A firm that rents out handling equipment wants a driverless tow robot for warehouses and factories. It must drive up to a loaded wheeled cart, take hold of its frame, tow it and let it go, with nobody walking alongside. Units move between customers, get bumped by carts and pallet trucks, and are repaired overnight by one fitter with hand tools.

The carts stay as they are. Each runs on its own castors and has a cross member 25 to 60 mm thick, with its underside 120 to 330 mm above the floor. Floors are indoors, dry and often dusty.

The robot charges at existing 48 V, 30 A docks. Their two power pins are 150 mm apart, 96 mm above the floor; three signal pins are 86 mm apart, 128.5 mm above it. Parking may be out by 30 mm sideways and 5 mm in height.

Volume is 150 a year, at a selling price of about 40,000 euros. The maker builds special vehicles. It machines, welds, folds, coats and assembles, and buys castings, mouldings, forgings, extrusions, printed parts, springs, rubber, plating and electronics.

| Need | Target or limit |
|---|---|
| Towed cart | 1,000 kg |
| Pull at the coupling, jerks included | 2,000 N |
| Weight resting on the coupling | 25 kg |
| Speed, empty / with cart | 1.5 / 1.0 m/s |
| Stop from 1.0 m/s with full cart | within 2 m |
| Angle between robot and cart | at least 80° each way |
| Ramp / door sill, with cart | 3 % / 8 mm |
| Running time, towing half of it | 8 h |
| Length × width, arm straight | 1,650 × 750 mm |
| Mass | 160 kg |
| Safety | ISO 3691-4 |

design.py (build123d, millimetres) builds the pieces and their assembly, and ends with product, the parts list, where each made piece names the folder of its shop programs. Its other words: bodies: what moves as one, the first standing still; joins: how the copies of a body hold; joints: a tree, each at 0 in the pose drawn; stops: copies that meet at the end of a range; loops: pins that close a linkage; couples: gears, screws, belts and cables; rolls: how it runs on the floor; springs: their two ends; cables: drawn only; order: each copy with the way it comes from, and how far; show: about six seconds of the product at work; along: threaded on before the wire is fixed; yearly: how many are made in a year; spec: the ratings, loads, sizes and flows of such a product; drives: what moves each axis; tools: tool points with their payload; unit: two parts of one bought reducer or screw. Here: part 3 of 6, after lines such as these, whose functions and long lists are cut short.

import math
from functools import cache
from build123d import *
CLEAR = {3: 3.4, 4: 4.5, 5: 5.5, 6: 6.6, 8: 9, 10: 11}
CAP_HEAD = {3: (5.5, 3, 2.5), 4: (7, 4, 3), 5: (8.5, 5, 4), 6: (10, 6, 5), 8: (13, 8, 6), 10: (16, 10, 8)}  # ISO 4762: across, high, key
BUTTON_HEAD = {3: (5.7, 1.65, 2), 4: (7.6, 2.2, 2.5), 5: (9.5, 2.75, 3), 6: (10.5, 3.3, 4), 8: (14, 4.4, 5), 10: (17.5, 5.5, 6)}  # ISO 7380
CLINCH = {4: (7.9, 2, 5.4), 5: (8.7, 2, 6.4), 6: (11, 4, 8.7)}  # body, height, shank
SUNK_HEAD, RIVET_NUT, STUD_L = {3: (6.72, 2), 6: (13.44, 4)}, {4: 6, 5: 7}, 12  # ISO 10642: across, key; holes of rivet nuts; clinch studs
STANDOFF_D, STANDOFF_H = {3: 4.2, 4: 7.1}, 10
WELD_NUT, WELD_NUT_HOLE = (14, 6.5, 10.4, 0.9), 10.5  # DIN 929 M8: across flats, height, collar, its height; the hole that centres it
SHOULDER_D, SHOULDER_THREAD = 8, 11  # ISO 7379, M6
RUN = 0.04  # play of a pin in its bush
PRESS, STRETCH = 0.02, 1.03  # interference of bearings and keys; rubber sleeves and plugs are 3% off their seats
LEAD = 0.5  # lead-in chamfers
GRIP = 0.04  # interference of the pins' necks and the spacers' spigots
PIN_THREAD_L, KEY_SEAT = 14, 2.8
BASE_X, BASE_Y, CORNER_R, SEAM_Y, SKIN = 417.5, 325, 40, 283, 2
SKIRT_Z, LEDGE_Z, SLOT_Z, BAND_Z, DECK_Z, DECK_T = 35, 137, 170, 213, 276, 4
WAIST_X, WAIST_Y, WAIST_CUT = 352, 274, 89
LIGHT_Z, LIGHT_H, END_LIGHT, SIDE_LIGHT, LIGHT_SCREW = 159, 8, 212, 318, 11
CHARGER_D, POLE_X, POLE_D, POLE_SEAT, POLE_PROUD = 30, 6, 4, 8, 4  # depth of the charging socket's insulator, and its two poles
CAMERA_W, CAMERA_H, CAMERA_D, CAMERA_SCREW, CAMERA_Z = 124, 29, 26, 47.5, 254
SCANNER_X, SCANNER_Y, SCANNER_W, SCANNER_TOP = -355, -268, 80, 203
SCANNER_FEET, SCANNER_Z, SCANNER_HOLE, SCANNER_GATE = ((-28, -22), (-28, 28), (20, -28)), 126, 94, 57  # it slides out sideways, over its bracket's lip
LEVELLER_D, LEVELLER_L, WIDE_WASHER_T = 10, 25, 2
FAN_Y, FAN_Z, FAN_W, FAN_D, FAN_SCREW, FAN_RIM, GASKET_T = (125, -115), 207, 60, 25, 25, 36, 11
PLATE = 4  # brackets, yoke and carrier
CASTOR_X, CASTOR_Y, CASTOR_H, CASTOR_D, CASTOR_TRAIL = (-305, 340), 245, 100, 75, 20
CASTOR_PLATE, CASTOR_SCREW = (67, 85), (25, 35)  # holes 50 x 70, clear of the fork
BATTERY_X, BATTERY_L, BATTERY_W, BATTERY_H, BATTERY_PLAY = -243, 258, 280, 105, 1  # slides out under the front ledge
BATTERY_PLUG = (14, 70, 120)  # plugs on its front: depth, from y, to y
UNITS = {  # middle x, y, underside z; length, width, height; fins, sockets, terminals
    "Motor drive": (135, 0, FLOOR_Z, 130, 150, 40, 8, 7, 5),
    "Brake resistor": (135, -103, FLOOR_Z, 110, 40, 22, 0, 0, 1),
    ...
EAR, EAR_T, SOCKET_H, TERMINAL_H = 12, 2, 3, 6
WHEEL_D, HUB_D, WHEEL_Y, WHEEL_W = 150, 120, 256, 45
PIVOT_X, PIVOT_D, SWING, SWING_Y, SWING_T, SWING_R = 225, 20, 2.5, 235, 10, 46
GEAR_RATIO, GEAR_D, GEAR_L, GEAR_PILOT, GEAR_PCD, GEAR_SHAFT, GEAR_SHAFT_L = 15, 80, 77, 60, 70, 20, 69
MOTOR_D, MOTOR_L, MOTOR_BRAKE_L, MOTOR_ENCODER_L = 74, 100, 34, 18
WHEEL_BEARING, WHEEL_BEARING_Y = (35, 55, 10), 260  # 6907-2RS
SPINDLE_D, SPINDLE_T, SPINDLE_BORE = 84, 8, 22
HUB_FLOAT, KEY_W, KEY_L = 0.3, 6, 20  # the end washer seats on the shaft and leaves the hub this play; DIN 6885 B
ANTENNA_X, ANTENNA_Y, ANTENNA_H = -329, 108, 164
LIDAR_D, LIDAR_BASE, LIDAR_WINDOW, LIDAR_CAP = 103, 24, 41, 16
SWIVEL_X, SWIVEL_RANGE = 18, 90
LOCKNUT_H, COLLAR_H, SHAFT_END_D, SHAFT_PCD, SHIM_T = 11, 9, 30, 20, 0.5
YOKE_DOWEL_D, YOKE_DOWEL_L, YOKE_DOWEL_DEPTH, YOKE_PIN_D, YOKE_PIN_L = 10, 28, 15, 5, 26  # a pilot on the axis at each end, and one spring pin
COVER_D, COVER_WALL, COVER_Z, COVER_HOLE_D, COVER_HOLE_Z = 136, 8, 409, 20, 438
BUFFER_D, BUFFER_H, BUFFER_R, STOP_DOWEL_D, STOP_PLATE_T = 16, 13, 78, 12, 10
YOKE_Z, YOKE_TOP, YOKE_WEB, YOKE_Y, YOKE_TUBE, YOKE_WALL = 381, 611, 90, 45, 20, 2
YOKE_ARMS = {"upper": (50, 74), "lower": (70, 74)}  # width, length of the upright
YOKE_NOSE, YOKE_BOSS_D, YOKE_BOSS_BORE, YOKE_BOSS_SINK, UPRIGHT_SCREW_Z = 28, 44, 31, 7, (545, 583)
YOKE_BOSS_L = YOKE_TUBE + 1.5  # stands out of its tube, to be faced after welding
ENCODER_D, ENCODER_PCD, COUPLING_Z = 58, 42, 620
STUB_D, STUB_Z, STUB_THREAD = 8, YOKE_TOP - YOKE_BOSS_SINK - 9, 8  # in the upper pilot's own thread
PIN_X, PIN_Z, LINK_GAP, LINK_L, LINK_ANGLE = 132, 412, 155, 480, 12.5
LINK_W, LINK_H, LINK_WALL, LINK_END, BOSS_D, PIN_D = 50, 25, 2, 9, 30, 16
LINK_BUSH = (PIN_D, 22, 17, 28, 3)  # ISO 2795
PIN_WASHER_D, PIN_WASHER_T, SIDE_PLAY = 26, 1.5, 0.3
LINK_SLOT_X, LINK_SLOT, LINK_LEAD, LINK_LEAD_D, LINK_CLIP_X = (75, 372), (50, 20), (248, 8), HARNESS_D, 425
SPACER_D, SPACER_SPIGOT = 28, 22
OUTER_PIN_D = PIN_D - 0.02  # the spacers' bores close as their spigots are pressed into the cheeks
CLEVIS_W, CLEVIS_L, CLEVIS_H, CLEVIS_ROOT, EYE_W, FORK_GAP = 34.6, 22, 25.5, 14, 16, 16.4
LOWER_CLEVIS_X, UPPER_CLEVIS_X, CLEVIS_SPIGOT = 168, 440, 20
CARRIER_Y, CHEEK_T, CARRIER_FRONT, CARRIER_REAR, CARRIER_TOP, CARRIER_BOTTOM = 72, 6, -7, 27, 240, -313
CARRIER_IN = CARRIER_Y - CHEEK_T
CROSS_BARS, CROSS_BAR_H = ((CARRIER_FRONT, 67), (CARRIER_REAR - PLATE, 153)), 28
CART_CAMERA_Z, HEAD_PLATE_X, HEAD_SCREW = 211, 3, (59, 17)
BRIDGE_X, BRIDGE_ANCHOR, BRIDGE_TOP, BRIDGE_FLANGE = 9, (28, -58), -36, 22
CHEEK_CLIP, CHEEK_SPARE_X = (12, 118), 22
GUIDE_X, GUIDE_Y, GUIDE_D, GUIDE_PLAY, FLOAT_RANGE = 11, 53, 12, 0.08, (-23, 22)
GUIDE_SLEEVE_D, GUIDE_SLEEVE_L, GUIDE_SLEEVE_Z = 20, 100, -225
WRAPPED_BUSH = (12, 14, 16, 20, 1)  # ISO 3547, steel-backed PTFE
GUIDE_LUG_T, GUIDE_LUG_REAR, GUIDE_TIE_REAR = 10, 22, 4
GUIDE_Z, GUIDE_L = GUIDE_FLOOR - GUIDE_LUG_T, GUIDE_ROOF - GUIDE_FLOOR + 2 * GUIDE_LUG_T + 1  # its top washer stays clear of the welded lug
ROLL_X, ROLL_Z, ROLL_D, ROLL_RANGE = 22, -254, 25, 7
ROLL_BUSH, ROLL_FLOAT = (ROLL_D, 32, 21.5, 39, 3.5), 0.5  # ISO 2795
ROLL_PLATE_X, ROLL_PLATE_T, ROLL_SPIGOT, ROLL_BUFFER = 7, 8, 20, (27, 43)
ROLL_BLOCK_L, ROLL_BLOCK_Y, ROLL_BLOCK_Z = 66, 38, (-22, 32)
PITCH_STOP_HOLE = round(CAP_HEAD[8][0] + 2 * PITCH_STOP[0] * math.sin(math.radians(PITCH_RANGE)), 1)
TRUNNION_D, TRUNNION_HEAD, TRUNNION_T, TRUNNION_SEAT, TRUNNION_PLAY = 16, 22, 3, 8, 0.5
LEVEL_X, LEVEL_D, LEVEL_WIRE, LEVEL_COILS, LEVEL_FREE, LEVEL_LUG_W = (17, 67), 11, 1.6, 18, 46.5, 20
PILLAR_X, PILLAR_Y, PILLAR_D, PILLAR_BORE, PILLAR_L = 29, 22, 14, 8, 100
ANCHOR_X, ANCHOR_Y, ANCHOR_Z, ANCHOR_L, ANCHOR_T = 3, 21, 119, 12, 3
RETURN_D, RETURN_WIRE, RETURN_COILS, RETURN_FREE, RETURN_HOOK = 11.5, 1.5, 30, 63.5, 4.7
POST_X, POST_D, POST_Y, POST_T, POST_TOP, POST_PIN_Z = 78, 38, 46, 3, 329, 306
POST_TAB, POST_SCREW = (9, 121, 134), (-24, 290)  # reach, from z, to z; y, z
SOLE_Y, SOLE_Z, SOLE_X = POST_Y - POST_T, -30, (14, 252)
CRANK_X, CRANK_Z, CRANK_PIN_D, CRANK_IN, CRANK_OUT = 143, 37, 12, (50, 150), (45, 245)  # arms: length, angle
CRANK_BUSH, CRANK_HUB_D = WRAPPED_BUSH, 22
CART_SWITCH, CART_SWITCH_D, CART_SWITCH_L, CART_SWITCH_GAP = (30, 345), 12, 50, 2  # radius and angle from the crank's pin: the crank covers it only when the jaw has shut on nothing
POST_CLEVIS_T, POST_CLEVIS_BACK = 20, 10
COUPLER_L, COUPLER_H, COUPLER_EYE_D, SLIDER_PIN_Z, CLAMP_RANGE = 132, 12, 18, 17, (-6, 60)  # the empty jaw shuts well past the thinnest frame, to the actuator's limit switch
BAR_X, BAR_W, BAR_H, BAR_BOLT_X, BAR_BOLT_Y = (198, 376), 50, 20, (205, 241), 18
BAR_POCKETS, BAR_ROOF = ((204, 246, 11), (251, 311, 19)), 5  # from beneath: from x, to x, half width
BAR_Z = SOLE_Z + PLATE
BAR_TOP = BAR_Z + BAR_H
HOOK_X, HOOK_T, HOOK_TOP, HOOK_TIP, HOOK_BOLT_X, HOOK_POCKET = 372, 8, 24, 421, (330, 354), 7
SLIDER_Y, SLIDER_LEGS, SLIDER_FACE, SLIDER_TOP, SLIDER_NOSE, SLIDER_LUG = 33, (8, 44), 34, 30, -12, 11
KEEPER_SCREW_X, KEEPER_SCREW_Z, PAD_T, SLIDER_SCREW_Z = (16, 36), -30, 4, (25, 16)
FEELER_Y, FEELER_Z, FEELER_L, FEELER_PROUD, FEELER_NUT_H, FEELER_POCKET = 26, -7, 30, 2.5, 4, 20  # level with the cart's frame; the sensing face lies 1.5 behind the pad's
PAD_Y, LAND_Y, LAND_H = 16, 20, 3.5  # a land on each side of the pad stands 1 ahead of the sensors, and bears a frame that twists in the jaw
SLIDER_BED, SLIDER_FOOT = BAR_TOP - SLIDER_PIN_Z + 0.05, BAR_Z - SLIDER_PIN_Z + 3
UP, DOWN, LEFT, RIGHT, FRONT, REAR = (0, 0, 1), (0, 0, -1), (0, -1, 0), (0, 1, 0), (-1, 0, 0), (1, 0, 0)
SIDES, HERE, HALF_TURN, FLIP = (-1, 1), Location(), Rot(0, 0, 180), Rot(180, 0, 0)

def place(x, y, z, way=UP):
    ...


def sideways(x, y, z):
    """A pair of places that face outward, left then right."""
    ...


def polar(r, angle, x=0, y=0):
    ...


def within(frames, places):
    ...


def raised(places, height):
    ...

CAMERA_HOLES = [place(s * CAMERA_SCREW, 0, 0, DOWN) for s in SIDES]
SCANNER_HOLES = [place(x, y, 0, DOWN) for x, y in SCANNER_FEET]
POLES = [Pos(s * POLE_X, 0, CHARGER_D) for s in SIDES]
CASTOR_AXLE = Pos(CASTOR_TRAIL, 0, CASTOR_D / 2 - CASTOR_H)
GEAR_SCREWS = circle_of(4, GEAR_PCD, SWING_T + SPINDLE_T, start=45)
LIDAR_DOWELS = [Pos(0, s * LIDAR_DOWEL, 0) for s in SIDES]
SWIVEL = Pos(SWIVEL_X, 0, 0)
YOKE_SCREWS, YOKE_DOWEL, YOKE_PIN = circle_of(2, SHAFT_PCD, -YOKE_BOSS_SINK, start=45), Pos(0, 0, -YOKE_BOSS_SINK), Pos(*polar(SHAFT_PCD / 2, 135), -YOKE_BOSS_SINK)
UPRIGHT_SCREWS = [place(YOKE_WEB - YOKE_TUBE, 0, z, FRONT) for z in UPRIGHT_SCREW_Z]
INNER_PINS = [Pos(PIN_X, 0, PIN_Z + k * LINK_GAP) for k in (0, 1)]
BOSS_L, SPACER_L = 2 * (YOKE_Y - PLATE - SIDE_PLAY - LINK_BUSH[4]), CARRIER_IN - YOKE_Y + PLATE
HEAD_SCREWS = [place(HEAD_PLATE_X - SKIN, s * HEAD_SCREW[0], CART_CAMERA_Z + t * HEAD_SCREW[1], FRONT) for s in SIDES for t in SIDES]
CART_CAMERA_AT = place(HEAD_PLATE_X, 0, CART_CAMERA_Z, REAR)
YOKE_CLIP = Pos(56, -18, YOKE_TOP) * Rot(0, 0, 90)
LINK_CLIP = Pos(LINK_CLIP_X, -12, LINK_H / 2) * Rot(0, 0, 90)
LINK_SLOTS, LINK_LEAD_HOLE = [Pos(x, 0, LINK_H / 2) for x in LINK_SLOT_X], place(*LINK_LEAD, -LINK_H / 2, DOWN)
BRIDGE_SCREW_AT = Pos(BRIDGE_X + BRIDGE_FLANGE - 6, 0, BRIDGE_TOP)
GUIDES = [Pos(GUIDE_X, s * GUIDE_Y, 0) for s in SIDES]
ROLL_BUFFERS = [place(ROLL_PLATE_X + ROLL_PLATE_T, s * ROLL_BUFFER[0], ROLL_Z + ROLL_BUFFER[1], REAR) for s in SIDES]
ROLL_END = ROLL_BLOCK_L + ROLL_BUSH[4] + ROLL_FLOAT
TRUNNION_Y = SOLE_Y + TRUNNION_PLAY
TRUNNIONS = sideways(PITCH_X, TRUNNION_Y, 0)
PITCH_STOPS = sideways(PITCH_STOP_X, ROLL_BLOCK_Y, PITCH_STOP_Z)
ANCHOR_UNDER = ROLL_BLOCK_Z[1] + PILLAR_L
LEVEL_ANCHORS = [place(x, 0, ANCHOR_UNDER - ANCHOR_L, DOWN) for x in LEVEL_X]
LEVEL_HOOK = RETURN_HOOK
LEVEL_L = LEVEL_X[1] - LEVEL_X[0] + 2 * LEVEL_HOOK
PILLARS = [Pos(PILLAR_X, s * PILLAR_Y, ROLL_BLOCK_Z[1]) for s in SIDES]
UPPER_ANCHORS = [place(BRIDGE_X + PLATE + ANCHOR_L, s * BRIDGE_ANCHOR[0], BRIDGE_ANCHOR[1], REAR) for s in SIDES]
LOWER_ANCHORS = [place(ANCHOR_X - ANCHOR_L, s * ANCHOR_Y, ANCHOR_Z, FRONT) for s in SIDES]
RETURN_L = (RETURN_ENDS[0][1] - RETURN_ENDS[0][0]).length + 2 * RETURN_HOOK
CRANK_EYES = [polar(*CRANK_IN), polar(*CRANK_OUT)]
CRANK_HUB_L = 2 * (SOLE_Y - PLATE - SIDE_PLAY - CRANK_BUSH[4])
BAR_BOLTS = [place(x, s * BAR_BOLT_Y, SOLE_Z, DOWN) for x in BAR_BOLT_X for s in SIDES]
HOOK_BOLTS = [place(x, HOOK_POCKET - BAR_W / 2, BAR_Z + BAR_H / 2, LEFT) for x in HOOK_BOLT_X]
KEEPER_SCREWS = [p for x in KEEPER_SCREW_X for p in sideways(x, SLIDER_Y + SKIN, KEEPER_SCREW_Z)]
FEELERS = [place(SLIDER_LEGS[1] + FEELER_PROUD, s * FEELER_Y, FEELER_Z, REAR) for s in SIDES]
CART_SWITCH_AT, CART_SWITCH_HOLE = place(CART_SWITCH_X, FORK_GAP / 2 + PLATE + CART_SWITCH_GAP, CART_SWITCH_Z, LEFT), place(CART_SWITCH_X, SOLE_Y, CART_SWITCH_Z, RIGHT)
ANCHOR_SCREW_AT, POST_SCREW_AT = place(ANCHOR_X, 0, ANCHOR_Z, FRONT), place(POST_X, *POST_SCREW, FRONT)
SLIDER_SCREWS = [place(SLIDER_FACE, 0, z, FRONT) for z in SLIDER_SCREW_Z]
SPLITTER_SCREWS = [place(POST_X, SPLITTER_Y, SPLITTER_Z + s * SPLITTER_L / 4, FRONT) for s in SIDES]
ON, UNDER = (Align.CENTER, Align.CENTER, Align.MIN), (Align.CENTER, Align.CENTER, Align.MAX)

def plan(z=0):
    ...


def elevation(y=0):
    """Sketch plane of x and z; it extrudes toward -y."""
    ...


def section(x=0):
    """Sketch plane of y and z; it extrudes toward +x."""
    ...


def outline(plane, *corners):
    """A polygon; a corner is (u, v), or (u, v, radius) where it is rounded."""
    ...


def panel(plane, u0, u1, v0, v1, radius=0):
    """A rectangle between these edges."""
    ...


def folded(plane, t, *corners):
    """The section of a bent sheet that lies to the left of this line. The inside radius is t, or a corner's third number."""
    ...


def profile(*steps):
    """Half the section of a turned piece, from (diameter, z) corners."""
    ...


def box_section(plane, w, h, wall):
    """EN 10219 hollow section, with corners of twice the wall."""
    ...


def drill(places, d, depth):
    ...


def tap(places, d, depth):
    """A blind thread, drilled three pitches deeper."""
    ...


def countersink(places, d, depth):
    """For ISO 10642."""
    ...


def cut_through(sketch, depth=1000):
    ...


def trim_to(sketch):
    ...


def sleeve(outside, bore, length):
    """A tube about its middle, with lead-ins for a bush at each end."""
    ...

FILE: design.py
def make_encoder_stub():
    seat, top = YOKE_TOP - YOKE_BOSS_SINK, COUPLING_Z + 9
    with BuildPart() as stub:
        revolve(profile((0, STUB_Z), (4.8, STUB_Z), (6, STUB_Z + 0.6), (6, seat), (STUB_D, seat), (STUB_D, COUPLING_Z - 1), (6, COUPLING_Z - 1), (6, top - LEAD), (5, top), (0, top)))
    return stub.part


def make_yoke_channel():
    x, notch, top = PIN_X - SWIVEL_X + 14, YOKE_WEB + 22, YOKE_TOP - 2
    with BuildPart() as channel:
        extrude(folded(plan(YOKE_Z), PLATE, (x, YOKE_Y), (YOKE_WEB, YOKE_Y), (YOKE_WEB, -YOKE_Y), (x, -YOKE_Y)), top - YOKE_Z)
        trim_to(outline(elevation(), (0, YOKE_Z), (x, YOKE_Z, 4), (x, PIN_Z + 32, 4), (notch, PIN_Z + 32, 4), (notch, PIN_Z + LINK_GAP - 32, 4), (x, PIN_Z + LINK_GAP - 32, 4), (x, top, 8), (0, top)))
        cut_through(panel(section(), -18, 24, 466, 526, 2))
        drill(within(within(SWIVEL.inverse(), INNER_PINS), sideways(0, YOKE_Y, 0)), PIN_D, PLATE)
        drill(sideways(YOKE_WEB + 15, YOKE_Y, 473), 3.4, PLATE)
        drill(UPRIGHT_SCREWS, 6, YOKE_TUBE + PLATE)
    return channel.part


def yoke_arm(which):
    """Reaches from the axis to the channel, with its outer face at z = 0 and a mitre for the upright."""
    with BuildPart() as arm:
        extrude(box_section(section(-YOKE_NOSE).shift_origin((-YOKE_NOSE, 0, -YOKE_TUBE / 2)), YOKE_ARMS[which][0], YOKE_TUBE, YOKE_WALL), YOKE_NOSE + YOKE_WEB)
        cut_through(outline(elevation(), (YOKE_WEB, 0), (YOKE_WEB - YOKE_TUBE, -YOKE_TUBE), (YOKE_WEB, -YOKE_TUBE)))
        drill([HERE], YOKE_BOSS_D + 0.2, YOKE_TUBE)
        if which == "upper":
            drill([Pos(0, 0, -YOKE_TOP) * YOKE_CLIP], RIVET_NUT[4], YOKE_WALL)
    return arm.part


def yoke_upright(which):
    width, length = YOKE_ARMS[which]
    with BuildPart() as upright:
        extrude(box_section(Plane((YOKE_WEB - YOKE_TUBE / 2, 0, 0)), YOKE_TUBE, width, YOKE_WALL), -length)
        cut_through(outline(elevation(), (YOKE_WEB, 0), (YOKE_WEB - YOKE_TUBE, -YOKE_TUBE), (YOKE_WEB - YOKE_TUBE, 0)))
        if which == "upper":
            drill(within(Pos(0, 0, -YOKE_TOP), UPRIGHT_SCREWS), CLEAR[6], YOKE_TUBE)
    return upright.part


def make_upper_yoke_arm():
    return yoke_arm("upper")


def make_lower_yoke_arm():
    return yoke_arm("lower")


def make_upper_yoke_upright():
    return yoke_upright("upper")


def make_lower_yoke_upright():
    return yoke_upright("lower")


def make_stop_plate():
    """Caps the lower upright; its ends meet the swivel's buffers."""
    width, length = YOKE_ARMS["lower"]
    with BuildPart() as plate:
        with BuildSketch(plan(YOKE_Z + length)):
            add(panel(plan(), COVER_D / 2 - 6, YOKE_WEB, -width / 2, width / 2))
            Circle(COVER_D / 2 + 1.5, mode=Mode.SUBTRACT)
        extrude(amount=STOP_PLATE_T)
    return plate.part


def make_yoke_shim():
    """Fills the play that the faced yoke needs to slide over the shaft. Held by its tab, it goes in before pilot, pin and screws."""
    with BuildPart() as shim:
        with BuildSketch():
            Circle(SHAFT_END_D / 2 + 2)
            add(panel(plan(), -YOKE_NOSE - 8, 0, -6, 6, 3))
        extrude(amount=-SHIM_T)
        drill(raised([*YOKE_SCREWS, YOKE_PIN], YOKE_BOSS_SINK), CLEAR[6], SHIM_T)
        drill([HERE], YOKE_DOWEL_D + 0.6, SHIM_T)
    return shim.part


@cache
def make_yoke_boss(stock=0):
    """Turned with stock on its inner face. Once the yoke is welded, both bosses are faced to their distance and their pilot holes reamed in line."""
    face = -YOKE_BOSS_L - stock
    with BuildPart() as boss:
        revolve(profile((YOKE_DOWEL_D, face), (YOKE_BOSS_D, face), (YOKE_BOSS_D, -LEAD), (YOKE_BOSS_D - 1, 0), (YOKE_BOSS_BORE, 0), (YOKE_BOSS_BORE, -YOKE_BOSS_SINK), (YOKE_DOWEL_D, -YOKE_BOSS_SINK)))
        drill(YOKE_SCREWS, CLEAR[6], -face)
        drill([YOKE_PIN], YOKE_PIN_D, -face)  # the pilots take the drawbar's pull, the lower boss's spring pin the brake's torque
    return boss.part

# ---- Links
def link(clevis_x):
    with BuildPart() as tube:
        extrude(box_section(section(LINK_END), LINK_W, LINK_H, LINK_WALL), LINK_L - 2 * LINK_END)
        drill([place(x, -LINK_W, 0, LEFT) for x in (0, LINK_L)], BOSS_D, 2 * LINK_W)  # coped to the bosses
        drill([LINK_LEAD_HOLE], LINK_LEAD_D, LINK_WALL)  # vent, and the lift actuator's lead
        drill([Pos(clevis_x, 0, LINK_H / 2)], CLEVIS_SPIGOT, LINK_H)
    return tube.part


def make_lower_link():
    return link(LOWER_CLEVIS_X)


def make_upper_link():
    with BuildPart() as tube:
        add(link(UPPER_CLEVIS_X))
        with BuildSketch(*[Plane(p) for p in LINK_SLOTS]):
            SlotOverall(*LINK_SLOT)
        extrude(amount=-LINK_WALL, mode=Mode.SUBTRACT)
        drill([LINK_CLIP], RIVET_NUT[4], LINK_WALL)
    return tube.part


@cache
def make_link_boss():
    return sleeve(BOSS_D, LINK_BUSH[1], BOSS_L)


@cache
def make_pin_spacer():
    """Its spigot is pressed into the cheek."""
    d, z = SPACER_SPIGOT + GRIP, -SPACER_L
    with BuildPart() as spacer:
        revolve(profile((PIN_D + 2 * LEAD, z), (SPACER_D - 2 * LEAD, z), (SPACER_D, z + LEAD), (SPACER_D, 0), (d, 0), (d, CHEEK_T - LEAD), (d - 2 * LEAD, CHEEK_T), (PIN_D + 2 * LEAD, CHEEK_T), (PIN_D, CHEEK_T - LEAD), (PIN_D, z + LEAD)))
    return spacer.part


def headed_pin(d, length, head, thread, neck):
    """The head stands on z = 0; a screw and washer close the far end. The neck is pressed into the near wall, so that only the bushes turn on the pin."""
    with BuildPart() as pin:
        revolve(profile((0, -length), (d - RUN - 1.4, -length), (d - RUN, 1.2 - length), (d - RUN, -neck), (d + GRIP, LEAD - neck), (d + GRIP, 0), (head, 0), (head, 2.5), (head - 1, 3), (0, 3)))
        tap([place(0, 0, -length, DOWN)], thread, PIN_THREAD_L)
    return pin.part


def pin_length(y):
    return 2 * y + PIN_WASHER_T + 0.2


@cache
def make_inner_pin():
    return headed_pin(PIN_D, pin_length(YOKE_Y), 21, 8, PIN_WASHER_T + PLATE)


@cache
def make_outer_pin():
    return headed_pin(OUTER_PIN_D, pin_length(CARRIER_Y), 21, 8, PIN_WASHER_T + CHEEK_T)


@cache
def make_clevis():
    """Its spigot passes through the link and is welded into both walls, which take the actuator's moment in their own planes."""
    with BuildPart() as clevis:
        extrude(outline(elevation(), (-CLEVIS_L / 2, -CLEVIS_H), (CLEVIS_L / 2, -CLEVIS_H), (CLEVIS_L / 2, 10, 7), (-CLEVIS_L / 2, 10, 7)), CLEVIS_W / 2, both=True)
        rod(place(0, 0, -CLEVIS_H, DOWN), CLEVIS_SPIGOT - 0.2, LINK_H)
        cut_through(panel(section(), -FORK_GAP / 2, FORK_GAP / 2, -CLEVIS_ROOT, CLEVIS_L))
        drill([place(0, -CLEVIS_W / 2, 0, LEFT)], SHOULDER_D, CLEVIS_W)
    return clevis.part


# ---- Carrier, from its lower pin
def cheek():
    ear, front, rear = CARRIER_FRONT - 20, CARRIER_FRONT, CARRIER_REAR
    ears = [c for z in (LINK_GAP, -4) for c in ((front, z + 46, 12), (ear, z + 24, 12), (ear, z - 26, 12), (front, z - 48, 12))]
    with BuildPart() as plate:
        extrude(outline(elevation(), (rear, CARRIER_BOTTOM + 14, 8), (rear, CARRIER_TOP, 5), (front, CARRIER_TOP, 3), *ears, (front, ROLL_Z + 53, 12), (ear, ROLL_Z + 31, 12), (ear, ROLL_Z - 30, 12), (front, CARRIER_BOTTOM, 6),
                        (rear - 6, CARRIER_BOTTOM, 4)), CHEEK_T)
        drill([place(0, 0, z, RIGHT) for z in (0, LINK_GAP)], SPACER_SPIGOT, CHEEK_T)
        drill([place(x, 0, CHEEK_CLIP[1], RIGHT) for x in (CHEEK_CLIP[0], CHEEK_SPARE_X)], 4, CHEEK_T)
    return plate.part


@cache
def make_carrier_cheek():
    return cheek()


def make_carrier_cap():
    with BuildPart() as cap:
        extrude(panel(plan(CARRIER_TOP), CARRIER_FRONT + 1, CARRIER_REAR - 2, -CARRIER_IN, CARRIER_IN), -PLATE)
    return cap.part


@cache
def make_cross_bar():
    with BuildPart() as bar:
        extrude(panel(section(), -CARRIER_IN, CARRIER_IN, -CROSS_BAR_H / 2, CROSS_BAR_H / 2), PLATE)
    return bar.part


def make_head_frame():
    with BuildPart() as frame:
        with BuildSketch(section(HEAD_PLATE_X)):
            add(outline(plan(), (-CARRIER_IN, CARRIER_TOP - PLATE), (-CARRIER_IN, 173), (20, 173), (20, 188), (CARRIER_IN, 188), (CARRIER_IN, CARRIER_TOP - PLATE)))
            with Locations((0, CART_CAMERA_Z)):
                SlotOverall(CAMERA_W + 0.8, CAMERA_H + 0.8, mode=Mode.SUBTRACT)
            with Locations((-5, 183)):
                Rectangle(7, 6, mode=Mode.SUBTRACT)
        extrude(amount=PLATE)
        drill(HEAD_SCREWS, 3, SKIN + PLATE)
    return frame.part


def make_camera_plate():
    with BuildPart() as plate:
        extrude(panel(section(HEAD_PLATE_X), 2 - CARRIER_IN, CARRIER_IN - 2, CART_CAMERA_Z - 22, CART_CAMERA_Z + 22, 3), -SKIN)
        cut_through(panel(section(), -33, -25, CART_CAMERA_Z - 19, CART_CAMERA_Z - 15))
        drill(HEAD_SCREWS, CLEAR[3], SKIN)
        drill(raised(within(CART_CAMERA_AT, CAMERA_HOLES), SKIN), CLEAR[4], SKIN)
    return plate.part


def make_spring_bridge():
    y, z = CARRIER_IN, BRIDGE_ANCHOR[1]
    with BuildPart() as bridge:
        extrude(folded(elevation(), PLATE, (BRIDGE_X + BRIDGE_FLANGE, BRIDGE_TOP), (BRIDGE_X, BRIDGE_TOP), (BRIDGE_X, z - 22)), y, both=True)
        cut_through(panel(section(), 22 - y, y - 22, z - 30, z - 9, 2))
        drill([BRIDGE_SCREW_AT], 4, PLATE)
        drill(UPPER_ANCHORS, 6, ANCHOR_L + PLATE)
        drill([place(BRIDGE_X, k * 9, z, FRONT) for k in (-1, 0, 1)], 4.5, PLATE)  # for cable ties
    return bridge.part


def guide_lug(tie):
    """Holds the right rod against its cheek; with a tie, it reaches across in front of the carriage."""
    inner = GUIDE_Y - GUIDE_SLEEVE_D / 2
    rest = [(GUIDE_TIE_REAR, inner, 3), (GUIDE_TIE_REAR, 0), (CARRIER_FRONT, 0)] if tie else [(CARRIER_FRONT + 8, inner, 6)]
    return outline(plan(), (CARRIER_FRONT, CARRIER_IN), (GUIDE_LUG_REAR, CARRIER_IN), (GUIDE_LUG_REAR, inner, 6), *rest)


def make_guide_tie():
    """Joins the cheeks' feet, and is the float's lower stop."""
    with BuildPart() as tie:
        extrude(guide_lug(True), -GUIDE_LUG_T)
        mirror(about=Plane.XZ)
        drill(GUIDES, GUIDE_D, GUIDE_LUG_T)
    return tie.part


@cache
def make_guide_lug():
    with BuildPart() as lug:
        extrude(guide_lug(False), GUIDE_LUG_T / 2, both=True)
        drill(raised(GUIDES, GUIDE_LUG_T / 2), GUIDE_D, GUIDE_LUG_T)
    return lug.part


@cache
def make_guide_rod():
    """Goes in from beneath; its foot is pressed into the tie."""
    d, foot = GUIDE_D - GUIDE_PLAY, GUIDE_D + GRIP
    with BuildPart() as guide:
        revolve(profile((0, 0), (foot, 0), (foot, GUIDE_LUG_T - LEAD), (d, GUIDE_LUG_T), (d, GUIDE_L - LEAD), (d - 2 * LEAD, GUIDE_L), (0, GUIDE_L)))
        tap([FLIP, Pos(0, 0, GUIDE_L)], 6, PIN_THREAD_L)
    return guide.part


@cache
def make_guide_sleeve():
    return sleeve(GUIDE_SLEEVE_D, WRAPPED_BUSH[1], GUIDE_SLEEVE_L)


def make_roll_plate():
    """With its two guide sleeves and the roll pin, it is the float's carriage."""
    y, waist, top = GUIDE_Y - GUIDE_SLEEVE_D / 2, ROLL_Z - 14, ROLL_Z + 74
    half = [(y, top), (y, waist), (22, ROLL_Z - 22, 6)]
    with BuildPart() as plate:
        extrude(outline(section(ROLL_PLATE_X), *half[::-1], *[(-u, *rest) for u, *rest in half]), ROLL_PLATE_T)
        cut_through(panel(section(), -15, 15, ROLL_Z + 30, ROLL_Z + 46, 4))
        drill([place(ROLL_PLATE_X, 0, ROLL_Z, FRONT)], ROLL_SPIGOT + 0.2, ROLL_PLATE_T)
        drill(ROLL_BUFFERS, CLEAR[6], ROLL_PLATE_T)
    return plate.part


def make_roll_pin():
    d, face, back = ROLL_D - RUN, -ROLL_BUSH[4], ROLL_PLATE_X + ROLL_PLATE_T - ROLL_X
    nose = back - ROLL_PLATE_T - 4
    with BuildPart() as pin:
        revolve(profile((0, nose), (ROLL_SPIGOT - 2, nose), (ROLL_SPIGOT, nose + 1), (ROLL_SPIGOT, back), (ROLL_BUSH[3], back), (ROLL_BUSH[3], face), (d, face), (d, ROLL_END - 1.5), (d - 2, ROLL_END), (0, ROLL_END)))
        tap([Pos(0, 0, ROLL_END)], 10, 20)
    return pin.part


# ---- Gripper
def make_roll_block():
    with BuildPart() as block:
        extrude(panel(section(), -ROLL_BLOCK_Y, ROLL_BLOCK_Y, *ROLL_BLOCK_Z), ROLL_BLOCK_L)
        drill([place(0, 0, 0, FRONT)], ROLL_BUSH[1], ROLL_BLOCK_L)
        drill(raised(TRUNNIONS, ROLL_BLOCK_Y - TRUNNION_Y), TRUNNION_D, TRUNNION_SEAT)
        drill(TRUNNIONS, 8, TRUNNION_Y)
        tap(PITCH_STOPS, 8, 14)
        tap(PILLARS, 6, 19)
    return block.part


@cache
def make_trunnion():
    """Its screw draws it down on the floor of its seat in the block; the sole's wall turns on it."""
    d, end = TRUNNION_D - RUN, ROLL_BLOCK_Y - TRUNNION_SEAT - TRUNNION_Y
    with BuildPart() as trunnion:
        revolve(profile((CLEAR[8], end), (d - 2 * LEAD, end), (d, end + LEAD), (d, 0), (TRUNNION_HEAD, 0), (TRUNNION_HEAD, TRUNNION_T), (CLEAR[8], TRUNNION_T)))
    return trunnion.part


@cache
def make_pillar():
    return ring(PILLAR_BORE, PILLAR_D, PILLAR_L)


def make_anchor_bracket():
    top = ANCHOR_UNDER + ANCHOR_T
    with BuildPart() as bracket:
        extrude(folded(elevation(), ANCHOR_T, (PILLAR_X + 12, top), (ANCHOR_X, top), (ANCHOR_X, 62)), POST_Y, both=True)
        cut_through(outline(section(), (-22, 0), (22, 0), (22, 104, 4), (-22, 104, 4)))
        drill(raised(PILLARS, PILLAR_L + ANCHOR_T), CLEAR[6], ANCHOR_T)
        drill(LOWER_ANCHORS + LEVEL_ANCHORS, 6, ANCHOR_L + ANCHOR_T)
        drill([ANCHOR_SCREW_AT], 4, ANCHOR_T)
    return bracket.part


def hooked_spring(d, wire, length, hook):
    with BuildPart() as spring:
        add(ring(d - 2 * wire, d, length))
        drill([place(0, -d, z, LEFT) for z in (hook, length - hook)], SHOULDER_D, 2 * d)  # the eyes of its hooks
    return spring.part


@cache
def make_return_spring():
    return hooked_spring(RETURN_D, RETURN_WIRE, RETURN_L, RETURN_HOOK)


def make_level_spring():
    return hooked_spring(LEVEL_D, LEVEL_WIRE, LEVEL_L, LEVEL_HOOK)


def make_level_lug():
    y, nose = LEVEL_LUG_W / 2, LEVEL_X[1] - 8
    with BuildPart() as lug:
        extrude(outline(plan(ANCHOR_UNDER), (POST_X, y), (nose, y, 8), (nose, -y, 8), (POST_X, -y)), ANCHOR_T)
        drill(LEVEL_ANCHORS, 6, ANCHOR_L + ANCHOR_T)
    return lug.part


def make_post_clevis():
    """Its back reaches both of the post's flanges, and is welded to them and to the web."""
    y, back = POST_Y - POST_T, POST_CLEVIS_BACK - CLEVIS_H
    half = [(-CLEVIS_H, y, POST_T + 1), (back, y), (back, CLEVIS_W / 2, 6.5), (10, CLEVIS_W / 2)]
    with BuildPart() as clevis:
        extrude(outline(plan(), *half, *[(u, -v, *rest) for u, v, *rest in half[::-1]]), POST_CLEVIS_T / 2, both=True)
        cut_through(panel(plan(), -CLEVIS_ROOT, CLEVIS_L, -FORK_GAP / 2, FORK_GAP / 2))
        drill([place(0, -CLEVIS_W / 2, 0, LEFT)], SHOULDER_D, CLEVIS_W)
    return clevis.part


def make_post():
    rear, lap = POST_X + POST_D, POST_X + 2 * POST_T + 2
    with BuildPart() as post:
        extrude(folded(plan(-14), POST_T, (rear, POST_Y), (POST_X, POST_Y), (POST_X, -POST_Y), (rear, -POST_Y)), POST_TOP + 14)
        trim_to(outline(elevation(), (0, ROLL_BLOCK_Z[1] + 4), (lap, ROLL_BLOCK_Z[1] + 4), (lap, -14), (rear, -14), (rear, POST_TOP, 6), (0, POST_TOP)))
        for y in (POST_T - POST_Y, POST_Y):
            extrude(panel(elevation(y), rear - POST_T, rear + POST_TAB[0], *POST_TAB[1:], 2), POST_T)
        cut_through(panel(section(), -30, -12, 98, 142, 3))
        drill([POST_SCREW_AT], 4, POST_T)
        drill(sideways(POST_X + POST_T + CLEVIS_H - 4, POST_Y, POST_PIN_Z), 22, POST_T)  # reaches the actuator's pin
        drill(SPLITTER_SCREWS, CLEAR[4], POST_T)
        drill([p for z in (262, 68) for p in sideways(POST_X + 22, POST_Y, z)], 4.5, POST_T)
    return post.part


def make_sole():
    front, rear = SOLE_X
    with BuildPart() as sole:
        extrude(folded(section(front), PLATE, (-SOLE_Y, 70), (-SOLE_Y, SOLE_Z), (SOLE_Y, SOLE_Z), (SOLE_Y, 70)), rear - front)
        trim_to(outline(elevation(), (front, SOLE_Z - 1), (rear, SOLE_Z - 1), (rear, -7), (237, -7, 3), (213, 31, 5), (190, 33, 10), (CRANK_X + 6, 52, 14), (POST_X + 8, 60, 3), (POST_X + 8, ROLL_BLOCK_Z[1], 3), (front, ROLL_BLOCK_Z[1], 4)))
        drill(sideways(CRANK_X, SOLE_Y, CRANK_Z), CRANK_PIN_D, PLATE)
        drill(TRUNNIONS, TRUNNION_D, TRUNNION_PLAY + PLATE)
        drill(raised(PITCH_STOPS, SOLE_Y - ROLL_BLOCK_Y), PITCH_STOP_HOLE, PLATE)
        drill([CART_SWITCH_HOLE], CART_SWITCH_D + 0.3, PLATE)
        countersink(BAR_BOLTS, 6, PLATE)  # flush with the underside
        drill([p for x, z in ((143, -10), (196, -2), (220, -10)) for p in sideways(x, SOLE_Y, z)], 7, PLATE)
        drill(sideways(152, SOLE_Y, 10), 4.5, PLATE)
    return sole.part


def make_foot_bar():
    z, y = BAR_Z + BAR_H / 2, BAR_W / 2
    with BuildPart() as bar:
        extrude(panel(plan(BAR_Z), *BAR_X, -y, y), BAR_H)
        with BuildSketch():
            with Locations((BAR_X[1], 0)):
                SlotOverall(2 * (BAR_X[1] - HOOK_BOLT_X[0] + 14), HOOK_T + 0.2)  # the hook's tang
        extrude(amount=BAR_Z, mode=Mode.SUBTRACT)
        extrude(panel(elevation(HOOK_POCKET - y), HOOK_BOLT_X[0] - 9, HOOK_BOLT_X[1] + 9, z - 6, z + 6, 4.5), HOOK_POCKET, mode=Mode.SUBTRACT)
        with BuildSketch(plan(BAR_Z)):
            for x0, x1, half in BAR_POCKETS:
                add(panel(plan(), x0, x1, -half, half, 7))
        extrude(amount=BAR_H - BAR_ROOF, mode=Mode.SUBTRACT)
        drill(HOOK_BOLTS, CLEAR[6], y - HOOK_POCKET)
        drill(HOOK_BOLTS, 6, BAR_W)
        drill(BAR_BOLTS, 6, PLATE + BAR_H)
    return bar.part


def make_hook():
    tang = HOOK_BOLT_X[0] - 9
    with BuildPart() as hook:
        extrude(outline(elevation(), (tang, BAR_Z), (HOOK_X + 28, BAR_Z, 10), (HOOK_TIP + 4, BAR_Z + 11, 3), (HOOK_X + 27, BAR_TOP + 1, 4), (HOOK_X + 17, HOOK_TOP, 6), (HOOK_X, HOOK_TOP, 1), (HOOK_X, BAR_TOP - 0.5, 1), (tang, BAR_TOP - 0.5)), HOOK_T / 2, both=True)
        drill(HOOK_BOLTS, 6.2, BAR_W)
    return hook.part


@cache
def make_crank_plate():
    with BuildPart() as plate:
        with BuildSketch(elevation()):
            Circle(CRANK_HUB_D / 2 + 5)
            for length, angle in (CRANK_IN, CRANK_OUT):
                with Locations(polar(length / 2, angle)):
                    SlotCenterToCenter(length, 20, rotation=angle)
            Polygon((0, 0), *CRANK_EYES, align=None)
            Circle(CRANK_HUB_D / 2 + 0.1, mode=Mode.SUBTRACT)
            with Locations(*CRANK_EYES):
                Circle(SHOULDER_D / 2, mode=Mode.SUBTRACT)
        extrude(amount=PLATE)
    return plate.part


def make_crank_hub():
    return sleeve(CRANK_HUB_D, CRANK_BUSH[1], CRANK_HUB_L)


def make_crank_pin():
    return headed_pin(CRANK_PIN_D, 2 * SOLE_Y + 0.2, 21, 6, PLATE)


def make_coupler():
    with BuildPart() as coupler:
        with BuildSketch(elevation()) as shape:
            with Locations((COUPLER_L / 2, 0)):
                Rectangle(COUPLER_L, COUPLER_H)
            with Locations((0, 0), (COUPLER_L, 0)):
                Circle(COUPLER_EYE_D / 2)
            fillet(shape.vertices().filter_by_position(Axis.X, 1, COUPLER_L - 1).filter_by(lambda v: abs(v.Y) > 1), 8)
            with Locations((0, 0), (COUPLER_L, 0)):
                Circle(SHOULDER_D / 2, mode=Mode.SUBTRACT)
        extrude(amount=EYE_W / 2, both=True)
    return coupler.part


def feeler_pockets():
    """Room for the sensors' nuts and a socket spanner, open to the side."""
    half = FEELER_POCKET / 2
    for s in SIDES:
        cut_through(panel(section(SLIDER_LEGS[1]), s * (FEELER_Y - half), s * 2 * SLIDER_Y, FEELER_Z - half, FEELER_Z + half, 3.5), FEELER_NUT_H)


def make_slider():
    front, seat = SLIDER_LEGS
    rear = seat + LAND_H
    with BuildPart() as slider:
        extrude(outline(elevation(), (SLIDER_NOSE, SLIDER_BED), (front, SLIDER_BED), (front, SLIDER_FOOT), (rear, SLIDER_FOOT), (rear, SLIDER_TOP), (SLIDER_FACE, SLIDER_TOP), (SLIDER_FACE, SLIDER_LUG), (SLIDER_NOSE, SLIDER_LUG)), SLIDER_Y, both=True)
        cut_through(panel(section(), -BAR_W / 2 - 0.1, BAR_W / 2 + 0.1, SLIDER_FOOT, SLIDER_BED))
        cut_through(panel(plan(), seat, rear, -LAND_Y, LAND_Y))  # the pad's seat
        cut_through(outline(plan(), (SLIDER_NOSE, -FORK_GAP / 2), (14, -FORK_GAP / 2, 6), (14, FORK_GAP / 2, 6), (SLIDER_NOSE, FORK_GAP / 2)))
        for s in SIDES:
            extrude(outline(plan(SLIDER_BED + 8), (SLIDER_NOSE, s * CLEVIS_W / 2), (SLIDER_FACE - 16, s * CLEVIS_W / 2, 6), (SLIDER_FACE - 16, s * SLIDER_Y), (SLIDER_NOSE, s * SLIDER_Y)), SLIDER_TOP, mode=Mode.SUBTRACT)
        drill([place(0, -CLEVIS_W / 2, 0, LEFT)], SHOULDER_D, CLEVIS_W)
        drill(KEEPER_SCREWS, 4, 12)
        drill(SLIDER_SCREWS, 4, rear - SLIDER_FACE)
        feeler_pockets()
        drill(FEELERS, 8, FEELER_L + 5)
    return slider.part


def make_keeper():
    y, z = SLIDER_Y + SKIN, BAR_Z - SLIDER_PIN_Z - SKIN - 0.2
    with BuildPart() as keeper:
        extrude(folded(section(SLIDER_LEGS[0]), SKIN, (-y, SLIDER_BED), (-y, z), (y, z), (y, SLIDER_BED)), SLIDER_LEGS[1] - SLIDER_LEGS[0])
        drill(KEEPER_SCREWS, CLEAR[4], SKIN)
    return keeper.part


def make_pad():
    with BuildPart() as pad:
        extrude(panel(section(SLIDER_LEGS[1]), -PAD_Y, PAD_Y, SLIDER_BED + 2, SLIDER_TOP - 2, 2), PAD_T)
    return pad.part


# ---- Bought parts
@cache
def ring(bore, outside, height):
    with BuildPart() as part:
        revolve(profile((bore, 0), (outside, 0), (outside, height), (bore, height)))
    return part.part


def hexagon(z, across_flats, height, mode=Mode.ADD):
    with BuildSketch(plan(z)) as sketch:
        RegularPolygon(across_flats / 2, 6, major_radius=False)
    extrude(sketch.sketch, height, mode=mode)


def rod(where, d, length, mode=Mode.ADD):
    with Locations(where):
        Cylinder(d / 2, length, align=ON, mode=mode)


def block(x0, x1, y0, y1, z0, z1, radius=0, mode=Mode.ADD):
    extrude(panel(plan(z0), x0, x1, y0, y1, radius), z1 - z0, mode=mode)


@cache
def cap_screw(d, length):
    head, high, key = CAP_HEAD[round(d)]
    with BuildPart() as screw:
        revolve(profile((0, -length), (0.8 * d, -length), (d, 0.1 * d - length), (d, 0), (head, 0), (head, 0.9 * high), (0.9 * head, high), (0, high)))
        hexagon(high, key, -0.55 * high, Mode.SUBTRACT)
    return screw.part


@cache
def button_screw(d, length):
    head, high, key = BUTTON_HEAD[d]
    with BuildPart() as screw:
        revolve(profile((0, -length), (0.8 * d, -length), (d, 0.1 * d - length), (d, 0), (head, 0), (head, 0.15 * high), (0.9 * head, 0.4 * high), (0.7 * head, 0.75 * high), (0.42 * head, high), (0, high)))
        hexagon(high, key, -0.6 * high, Mode.SUBTRACT)
    return screw.part


@cache
def shoulder_screw(length):
    end = -length - SHOULDER_THREAD
    with BuildPart() as screw:
        revolve(profile((0, end), (4.8, end), (6, end + 0.6), (6, -length), (SHOULDER_D - RUN, -length), (SHOULDER_D - RUN, 0), (13, 0), (13, 5), (12, 5.5), (0, 5.5)))
        hexagon(5.5, 4, -3, Mode.SUBTRACT)
    return screw.part


@cache
def nut(d, across_flats, height, collar=0):
    with BuildPart() as part:
        hexagon(0, across_flats, height)
        if collar:
            rod(Pos(0, 0, height), 0.9 * across_flats, collar)
        drill([Pos(0, 0, height + collar)], d, height + collar)
    return part.part


@cache
def weld_nut():
    """As welded, with its projections sunk and its collar in the sheet's hole."""
    across_flats, height, collar, proud = WELD_NUT
    with BuildPart() as part:
        hexagon(0, across_flats, height - proud)
        rod(FLIP, collar, proud)
        drill([Pos(0, 0, height - proud)], 8, height)
    return part.part


@cache
def hex_bolt(d, across_flats, height, length):
    with BuildPart() as bolt:
        revolve(profile((0, -length), (d - 1.2, -length), (d, 0.6 - length), (d, 0), (0, 0)))
        hexagon(0, across_flats, height)
    return bolt.part


@cache
def leveller():
    with BuildPart() as part:
        hexagon(0, 13, 5)
        rod(HERE, LEVELLER_D, LEVELLER_L)
        drill([Pos(0, 0, LEVELLER_L)], CLEAR[5], LEVELLER_L)
    return part.part


@cache
def ring_terminal(screw, width, thick, barrel, length):
    with BuildPart() as lug:
        with BuildSketch():
            Circle(width / 2)
            Rectangle(length, barrel / 2, align=(Align.MIN, Align.CENTER))
            Circle(screw / 2 + 0.15, mode=Mode.SUBTRACT)
        extrude(amount=thick)
        rod(place(length, 0, barrel / 2 + 0.1, FRONT), barrel, length / 2)
    return lug.part


@cache
def clinch_nut(d):
    body, high, shank = CLINCH[d]
    with BuildPart() as part:
        revolve(profile((d, -0.9), (shank, -0.9), (shank, 0), (body, 0), (body, high), (d, high)))
    return part.part


@cache
def dowel(d, length):
    with BuildPart() as pin:
        revolve(profile((0, 0), (0.8 * d, 0), (d, 0.1 * d), (d, length - 0.1 * d), (0.8 * d, length), (0, length)))
    return pin.part


@cache
def stud(d, length):
    with BuildPart() as part:
        revolve(profile((0, 0), (d, 0), (d, length - 0.6), (d - 1.2, length), (0, length)))
    return part.part


@cache
def spacer(length):
    with BuildPart() as post:
        hexagon(0, 10, length)
        rod(Pos(0, 0, -8), 5, 8)
        drill([Pos(0, 0, length)], 5, 12)
    return post.part


@cache
def bush(bore, outside, length, flange, thick):
    """A flanged bush; the flange stands on z = 0."""
    with BuildPart() as part:
        revolve(profile((bore, -length), (outside - 1, -length), (outside, 1 - length), (outside, 0), (flange, 0), (flange, thick), (bore, thick)))
    return part.part


@cache
def bearing_ring(size, outer):
    bore, outside, width = size
    step = (outside - bore) / 3
    return ring(bore + step + 0.4, outside, width) if outer else ring(bore, bore + step, width)


@cache
def ball_bearing_ring(outer):
    """The inner ring carries the row of balls, which runs in the outer ring's groove."""
    bore, outside, width = WHEEL_BEARING
    balls = ring(bore + 2, outside - 6 + outer / 10, width / 2 + outer / 10).moved(Pos(0, 0, width / 4 - outer / 20))
    with BuildPart() as part:
        add(bearing_ring(WHEEL_BEARING, outer))
        add(balls, mode=Mode.SUBTRACT if outer else Mode.ADD)
    return part.part


@cache
def key(width, height, length, form="A"):
    """DIN 6885, lying along z with its underside on x = 0; form A has round ends, B square ones."""
    with BuildPart() as part:
        with BuildSketch(section()):
            (SlotOverall if form == "A" else Rectangle)(length, width, rotation=90)
        extrude(amount=height)
    return part.part


@cache
def sunk_screw(d, length):
    """ISO 10642; the top of its head lies on z = 0."""
    head, key = SUNK_HEAD[d]
    with BuildPart() as screw:
        revolve(profile((0, -length), (0.8 * d, -length), (d, 0.1 * d - length), (d, (d - head) / 2), (head, 0), (0, 0)))
        hexagon(0, key, -1.1 * d / 3, Mode.SUBTRACT)
    return screw.part


def fan_gasket():
    """Foam tape at its free thickness; waist and fan plate squeeze it to 8."""
    with BuildPart() as gasket:
        for rim, mode in ((FAN_RIM, Mode.ADD), (FAN_RIM - 5, Mode.SUBTRACT)):
            extrude(panel(section((SKIN + STANDOFF_H) / 2 - WAIST_X), FAN_Y[1] - rim, FAN_Y[0] + rim, FAN_Z - rim, FAN_Z + rim, 4), GASKET_T / 2, both=True, mode=mode)
    return gasket.part


@cache
def cable_clip():
    with BuildPart() as clip:
        with BuildSketch(elevation()):
            with Locations((18, 10)):
                Circle(10)
            add(panel(plan(), -5, 18, 0, 1))
            with Locations((18, 10)):
                Circle(9, mode=Mode.SUBTRACT)
            add(panel(plan(), 6, 14, 1, 9), mode=Mode.SUBTRACT)
        extrude(amount=6, both=True)
        drill([Pos(0, 0, 1)], CLEAR[4], 1)
    return clip.part


@cache
def castor_plate():
    with BuildPart() as plate:
        block(*[s * size / 2 for size in CASTOR_PLATE for s in SIDES], -PLATE, 0, 8)
        rod(Pos(0, 0, -12), 48, 8)
        drill([Pos(s * CASTOR_SCREW[0], t * CASTOR_SCREW[1], 0) for s in SIDES for t in SIDES], CLEAR[8], PLATE)
    return plate.part

@cache
def castor_fork():
    z = CASTOR_AXLE.position.Z
    with BuildPart() as fork:
        extrude(folded(section(-30), 2.5, (27, -80), (27, -12.2), (-27, -12.2), (-27, -80)), 70)
        trim_to(outline(elevation(), (-24, 0), (-24, -22), (CASTOR_TRAIL - 10, z - 13, 10), (CASTOR_TRAIL + 14, z - 13, 10), (26, -22), (26, 0)))
        rod(CASTOR_AXLE * place(0, 27.5, 0, LEFT), 10, 55)
    return fork.part


@cache
def castor_wheels():
    with BuildPart() as wheels:
        for s in SIDES:
            revolve(outline(plan(), (5.1, s * 2), (CASTOR_D / 2, s * 2, 7), (CASTOR_D / 2, s * 23, 7), (5.1, s * 23)), Axis.Y)
        revolve(panel(plan(), 5.1, 14, -2, 2), Axis.Y)
    return wheels.part


@cache
def tyre():
    z, bore = WHEEL_Y - SWING_Y, (HUB_D + 0.1) / 2
    with BuildPart() as part:
        revolve(outline(Plane.XZ, (bore, z), (WHEEL_D / 2, z, 3), (WHEEL_D / 2, z + WHEEL_W, 3), (bore, z + WHEEL_W)))
    return part.part


MOTOR_BACK = -GEAR_L - MOTOR_L
WHEEL_KEY = Pos(GEAR_SHAFT / 2 - 3.5, 0, GEAR_SHAFT_L - KEY_L / 2 - 0.5)


@cache
def gearbox_case():
    with BuildPart() as case:
        revolve(profile((12.4, -GEAR_L), (MOTOR_D, -GEAR_L), (GEAR_D, 6 - GEAR_L), (GEAR_D, 0), (GEAR_PILOT - RUN, 0), (GEAR_PILOT - RUN, 3), (25.2, 3), (25.2, -20), (56, -20), (56, -64), (12.4, -64)))
        drill(raised(GEAR_SCREWS, -SWING_T - SPINDLE_T), 6, 14)
    return case.part


@cache
def gearbox_output():
    with BuildPart() as output:
        revolve(profile((0, -42), (13, -42), (13, -62), (55, -62), (55, -20.2), (25, -20.2), (25, 3), (GEAR_SHAFT - RUN, 3), (GEAR_SHAFT - RUN, GEAR_SHAFT_L - 1), (GEAR_SHAFT - 2, GEAR_SHAFT_L), (0, GEAR_SHAFT_L)))
        with Locations(WHEEL_KEY):
            add(key(KEY_W - PRESS, KEY_W, KEY_L, "B"), mode=Mode.SUBTRACT)
        drill([Pos(0, 0, GEAR_SHAFT_L)], 6, 16)
    return output.part


@cache
def motor_stator():
    with BuildPart() as stator:
        revolve(profile((12.4, MOTOR_BACK), (MOTOR_D, MOTOR_BACK), (MOTOR_D, -GEAR_L), (12.4, -GEAR_L), (12.4, -GEAR_L - 10), (41, -GEAR_L - 10), (41, MOTOR_BACK + 10), (12.4, MOTOR_BACK + 10)))
        block(MOTOR_D / 2 - 4, MOTOR_D / 2 + 10, -12, 12, MOTOR_BACK + 6, MOTOR_BACK + 40, 2)  # power and brake socket
    return stator.part


@cache
def motor_rotor():
    end = MOTOR_BACK - MOTOR_BRAKE_L - 10
    with BuildPart() as rotor:
        revolve(profile((0, end), (12, end), (12, MOTOR_BACK + 14), (40, MOTOR_BACK + 14), (40, -GEAR_L - 14), (12, -GEAR_L - 14), (12, -43), (0, -43)))
    return rotor.part


@cache
def battery():
    front, (depth, inner, outer) = -BATTERY_L / 2, BATTERY_PLUG
    with BuildPart() as pack:
        extrude(panel(section(), -BATTERY_W / 2, BATTERY_W / 2, 0, BATTERY_H, 4), BATTERY_L / 2, both=True)
        for s in SIDES:  # power and management plugs
            block(front - depth, front, *sorted((s * inner, s * outer)), BATTERY_H - 26, BATTERY_H - 4)
        extrude(outline(elevation(), (front, BATTERY_H - 42), (front + 28, BATTERY_H - 42), (front + 28, BATTERY_H - 5), (front + 8, BATTERY_H - 5), (front + 8, BATTERY_H - 15), (front, BATTERY_H - 15)), 55, both=True, mode=Mode.SUBTRACT)  # grip
    return pack.part


def unit(name):
    """A boxed unit on a plate with two ears; fins on its top, sockets in the side toward the robot's middle, screw terminals on top."""
    _, middle, _, length, width, height, fins, sockets, terminals = UNITS[name]
    x, y, side = length / 2, width / 2, -1 if middle > 0 else 1
    with BuildPart() as part:
        block(-x - EAR, x + EAR, -min(y, 20), min(y, 20), 0, EAR_T, 3)
        block(-x, x, -y, y, 0, height, 3)
        drill([Pos(s * (x + EAR / 2), 0, EAR_T) for s in SIDES], CLEAR[4], EAR_T)
        if fins:
            with Locations((0, 0, height)), GridLocations(0, width / (fins + 1), 1, fins):
                Box(length, width / (fins + 1) / 2, 8, align=UNDER, mode=Mode.SUBTRACT)
        if sockets:
            with Locations((0, side * y, height / 2 - 2)), GridLocations(length / (sockets + 1), 0, sockets, 1):
                Box(13, 2 * SOCKET_H, 11)
        if terminals:
            with Locations((0, 0, height)), GridLocations(length / terminals, 0, terminals, 1):
                Cylinder(4, TERMINAL_H, align=ON)
    return part.part


@cache
def fan():
    with BuildPart() as part:
        block(-FAN_W / 2, FAN_W / 2, -FAN_W / 2, FAN_W / 2, 0, FAN_D, 4)
        drill([Pos(0, 0, FAN_D)], FAN_W - 3, FAN_D)
        rod(HERE, 26, FAN_D)
        with Locations((0, 0, FAN_D / 2)), PolarLocations(20.5, 7), Locations(Rot(35, 0, 0)):
            Box(18, 1.2, 16)
        drill([Pos(s * FAN_SCREW, t * FAN_SCREW, FAN_D) for s in SIDES for t in SIDES], CLEAR[4], FAN_D)
    return part.part


@cache
def light_bar(half):
    with BuildPart() as bar:
        block(-half - LIGHT_SCREW - 6, half + LIGHT_SCREW + 6, -6, 6, -8, 0)
        drill([Pos(s * (half + LIGHT_SCREW), 0, 0) for s in SIDES], 4, 8)
    return bar.part


@cache
def depth_camera():
    with BuildPart() as camera:
        with BuildSketch():
            SlotOverall(CAMERA_W, CAMERA_H)
        extrude(amount=CAMERA_D)
        for x, d in ((-47.5, 12), (-11, 10), (10, 14), (47.5, 12)):
            drill([Pos(x, 0, CAMERA_D)], d, 1)
        drill(CAMERA_HOLES, 4, 6)
    return camera.part


SCANNER_HOOD_Z = SLOT_Z - SCANNER_Z - 6


@cache
def scanner_body():
    w = SCANNER_W / 2
    with BuildPart() as body:
        block(-w, w, -w, w, 0, SCANNER_HOOD_Z, 10)
        drill(SCANNER_HOLES, 5, 10)
    return body.part


@cache
def scanner_hood():
    top = SCANNER_TOP - SCANNER_Z
    with BuildPart() as hood:
        revolve(outline(Plane.XZ, (0, SCANNER_HOOD_Z), (44, SCANNER_HOOD_Z), (43, top - 20, 45), (35, top), (0, top)))
    return hood.part


@cache
def stop_collar():
    with BuildPart() as collar:
        revolve(profile((0, -16), (22, -16), (22, 0), (60, 0), (60, 1), (33, 1), (33, 14), (0, 14)))
    return collar.part


@cache
def stop_mushroom():
    with BuildPart() as head:
        revolve(outline(Plane.XZ, (0, 14), (16.5, 14), (16.5, 24), (20, 25), (20, 36, 3), (0, 38)))
    return head.part


@cache
def contact_unit(d, w, h, depth):
    """Ring nut and contact block behind a panel device; it screws on toward -z."""
    with BuildPart() as part:
        rod(HERE, d + 7, 6)
        block(-w / 2, w / 2, -h / 2, h / 2, 6, depth, 2)
        drill([FLIP], d, 15)
    return part.part


def charging_insulator():
    with BuildPart() as part:
        add(contact_unit(22, 26, 26, CHARGER_D))
        drill(POLES, POLE_D, POLE_SEAT)
    return part.part


@cache
def panel_knob(d, height, grip=0):
    with BuildPart() as knob:
        revolve(profile((0, -16), (22, -16), (22, 0), (d, 0), (d, height - 1), (d - 2, height), (0, height)))
        if grip:
            block(-d / 2 + 2, d / 2 - 2, -4, 4, height, height + grip, 2)
    return knob.part


@cache
def push_button():
    with BuildPart() as button:
        revolve(profile((0, -30), (19, -30), (19, 0), (23, 0), (23, 1), (21, 2), (17, 2), (17, 1.2), (16, 1.2), (16, 2), (0, 2)))
    return button.part


@cache
def antenna():
    with BuildPart() as whip:
        revolve(profile((0, -10), (6, -10), (6, 0), (13, 0), (13, 22), (8.5, 113), (7, 115), (6.5, ANTENNA_H - 1), (5, ANTENNA_H), (0, ANTENNA_H)))
    return whip.part


def lidar_base():
    with BuildPart() as base:
        rod(HERE, LIDAR_D, LIDAR_BASE)
        drill([FLIP], 6.35, 10)
        drill([p * FLIP for p in LIDAR_DOWELS], 4.1, 6)
    return base.part


def lidar_cap():
    with BuildPart() as cap:
        rod(HERE, LIDAR_D, LIDAR_CAP)
        fillet(cap.edges().group_by(Axis.Z)[-1], 2)
    return cap.part
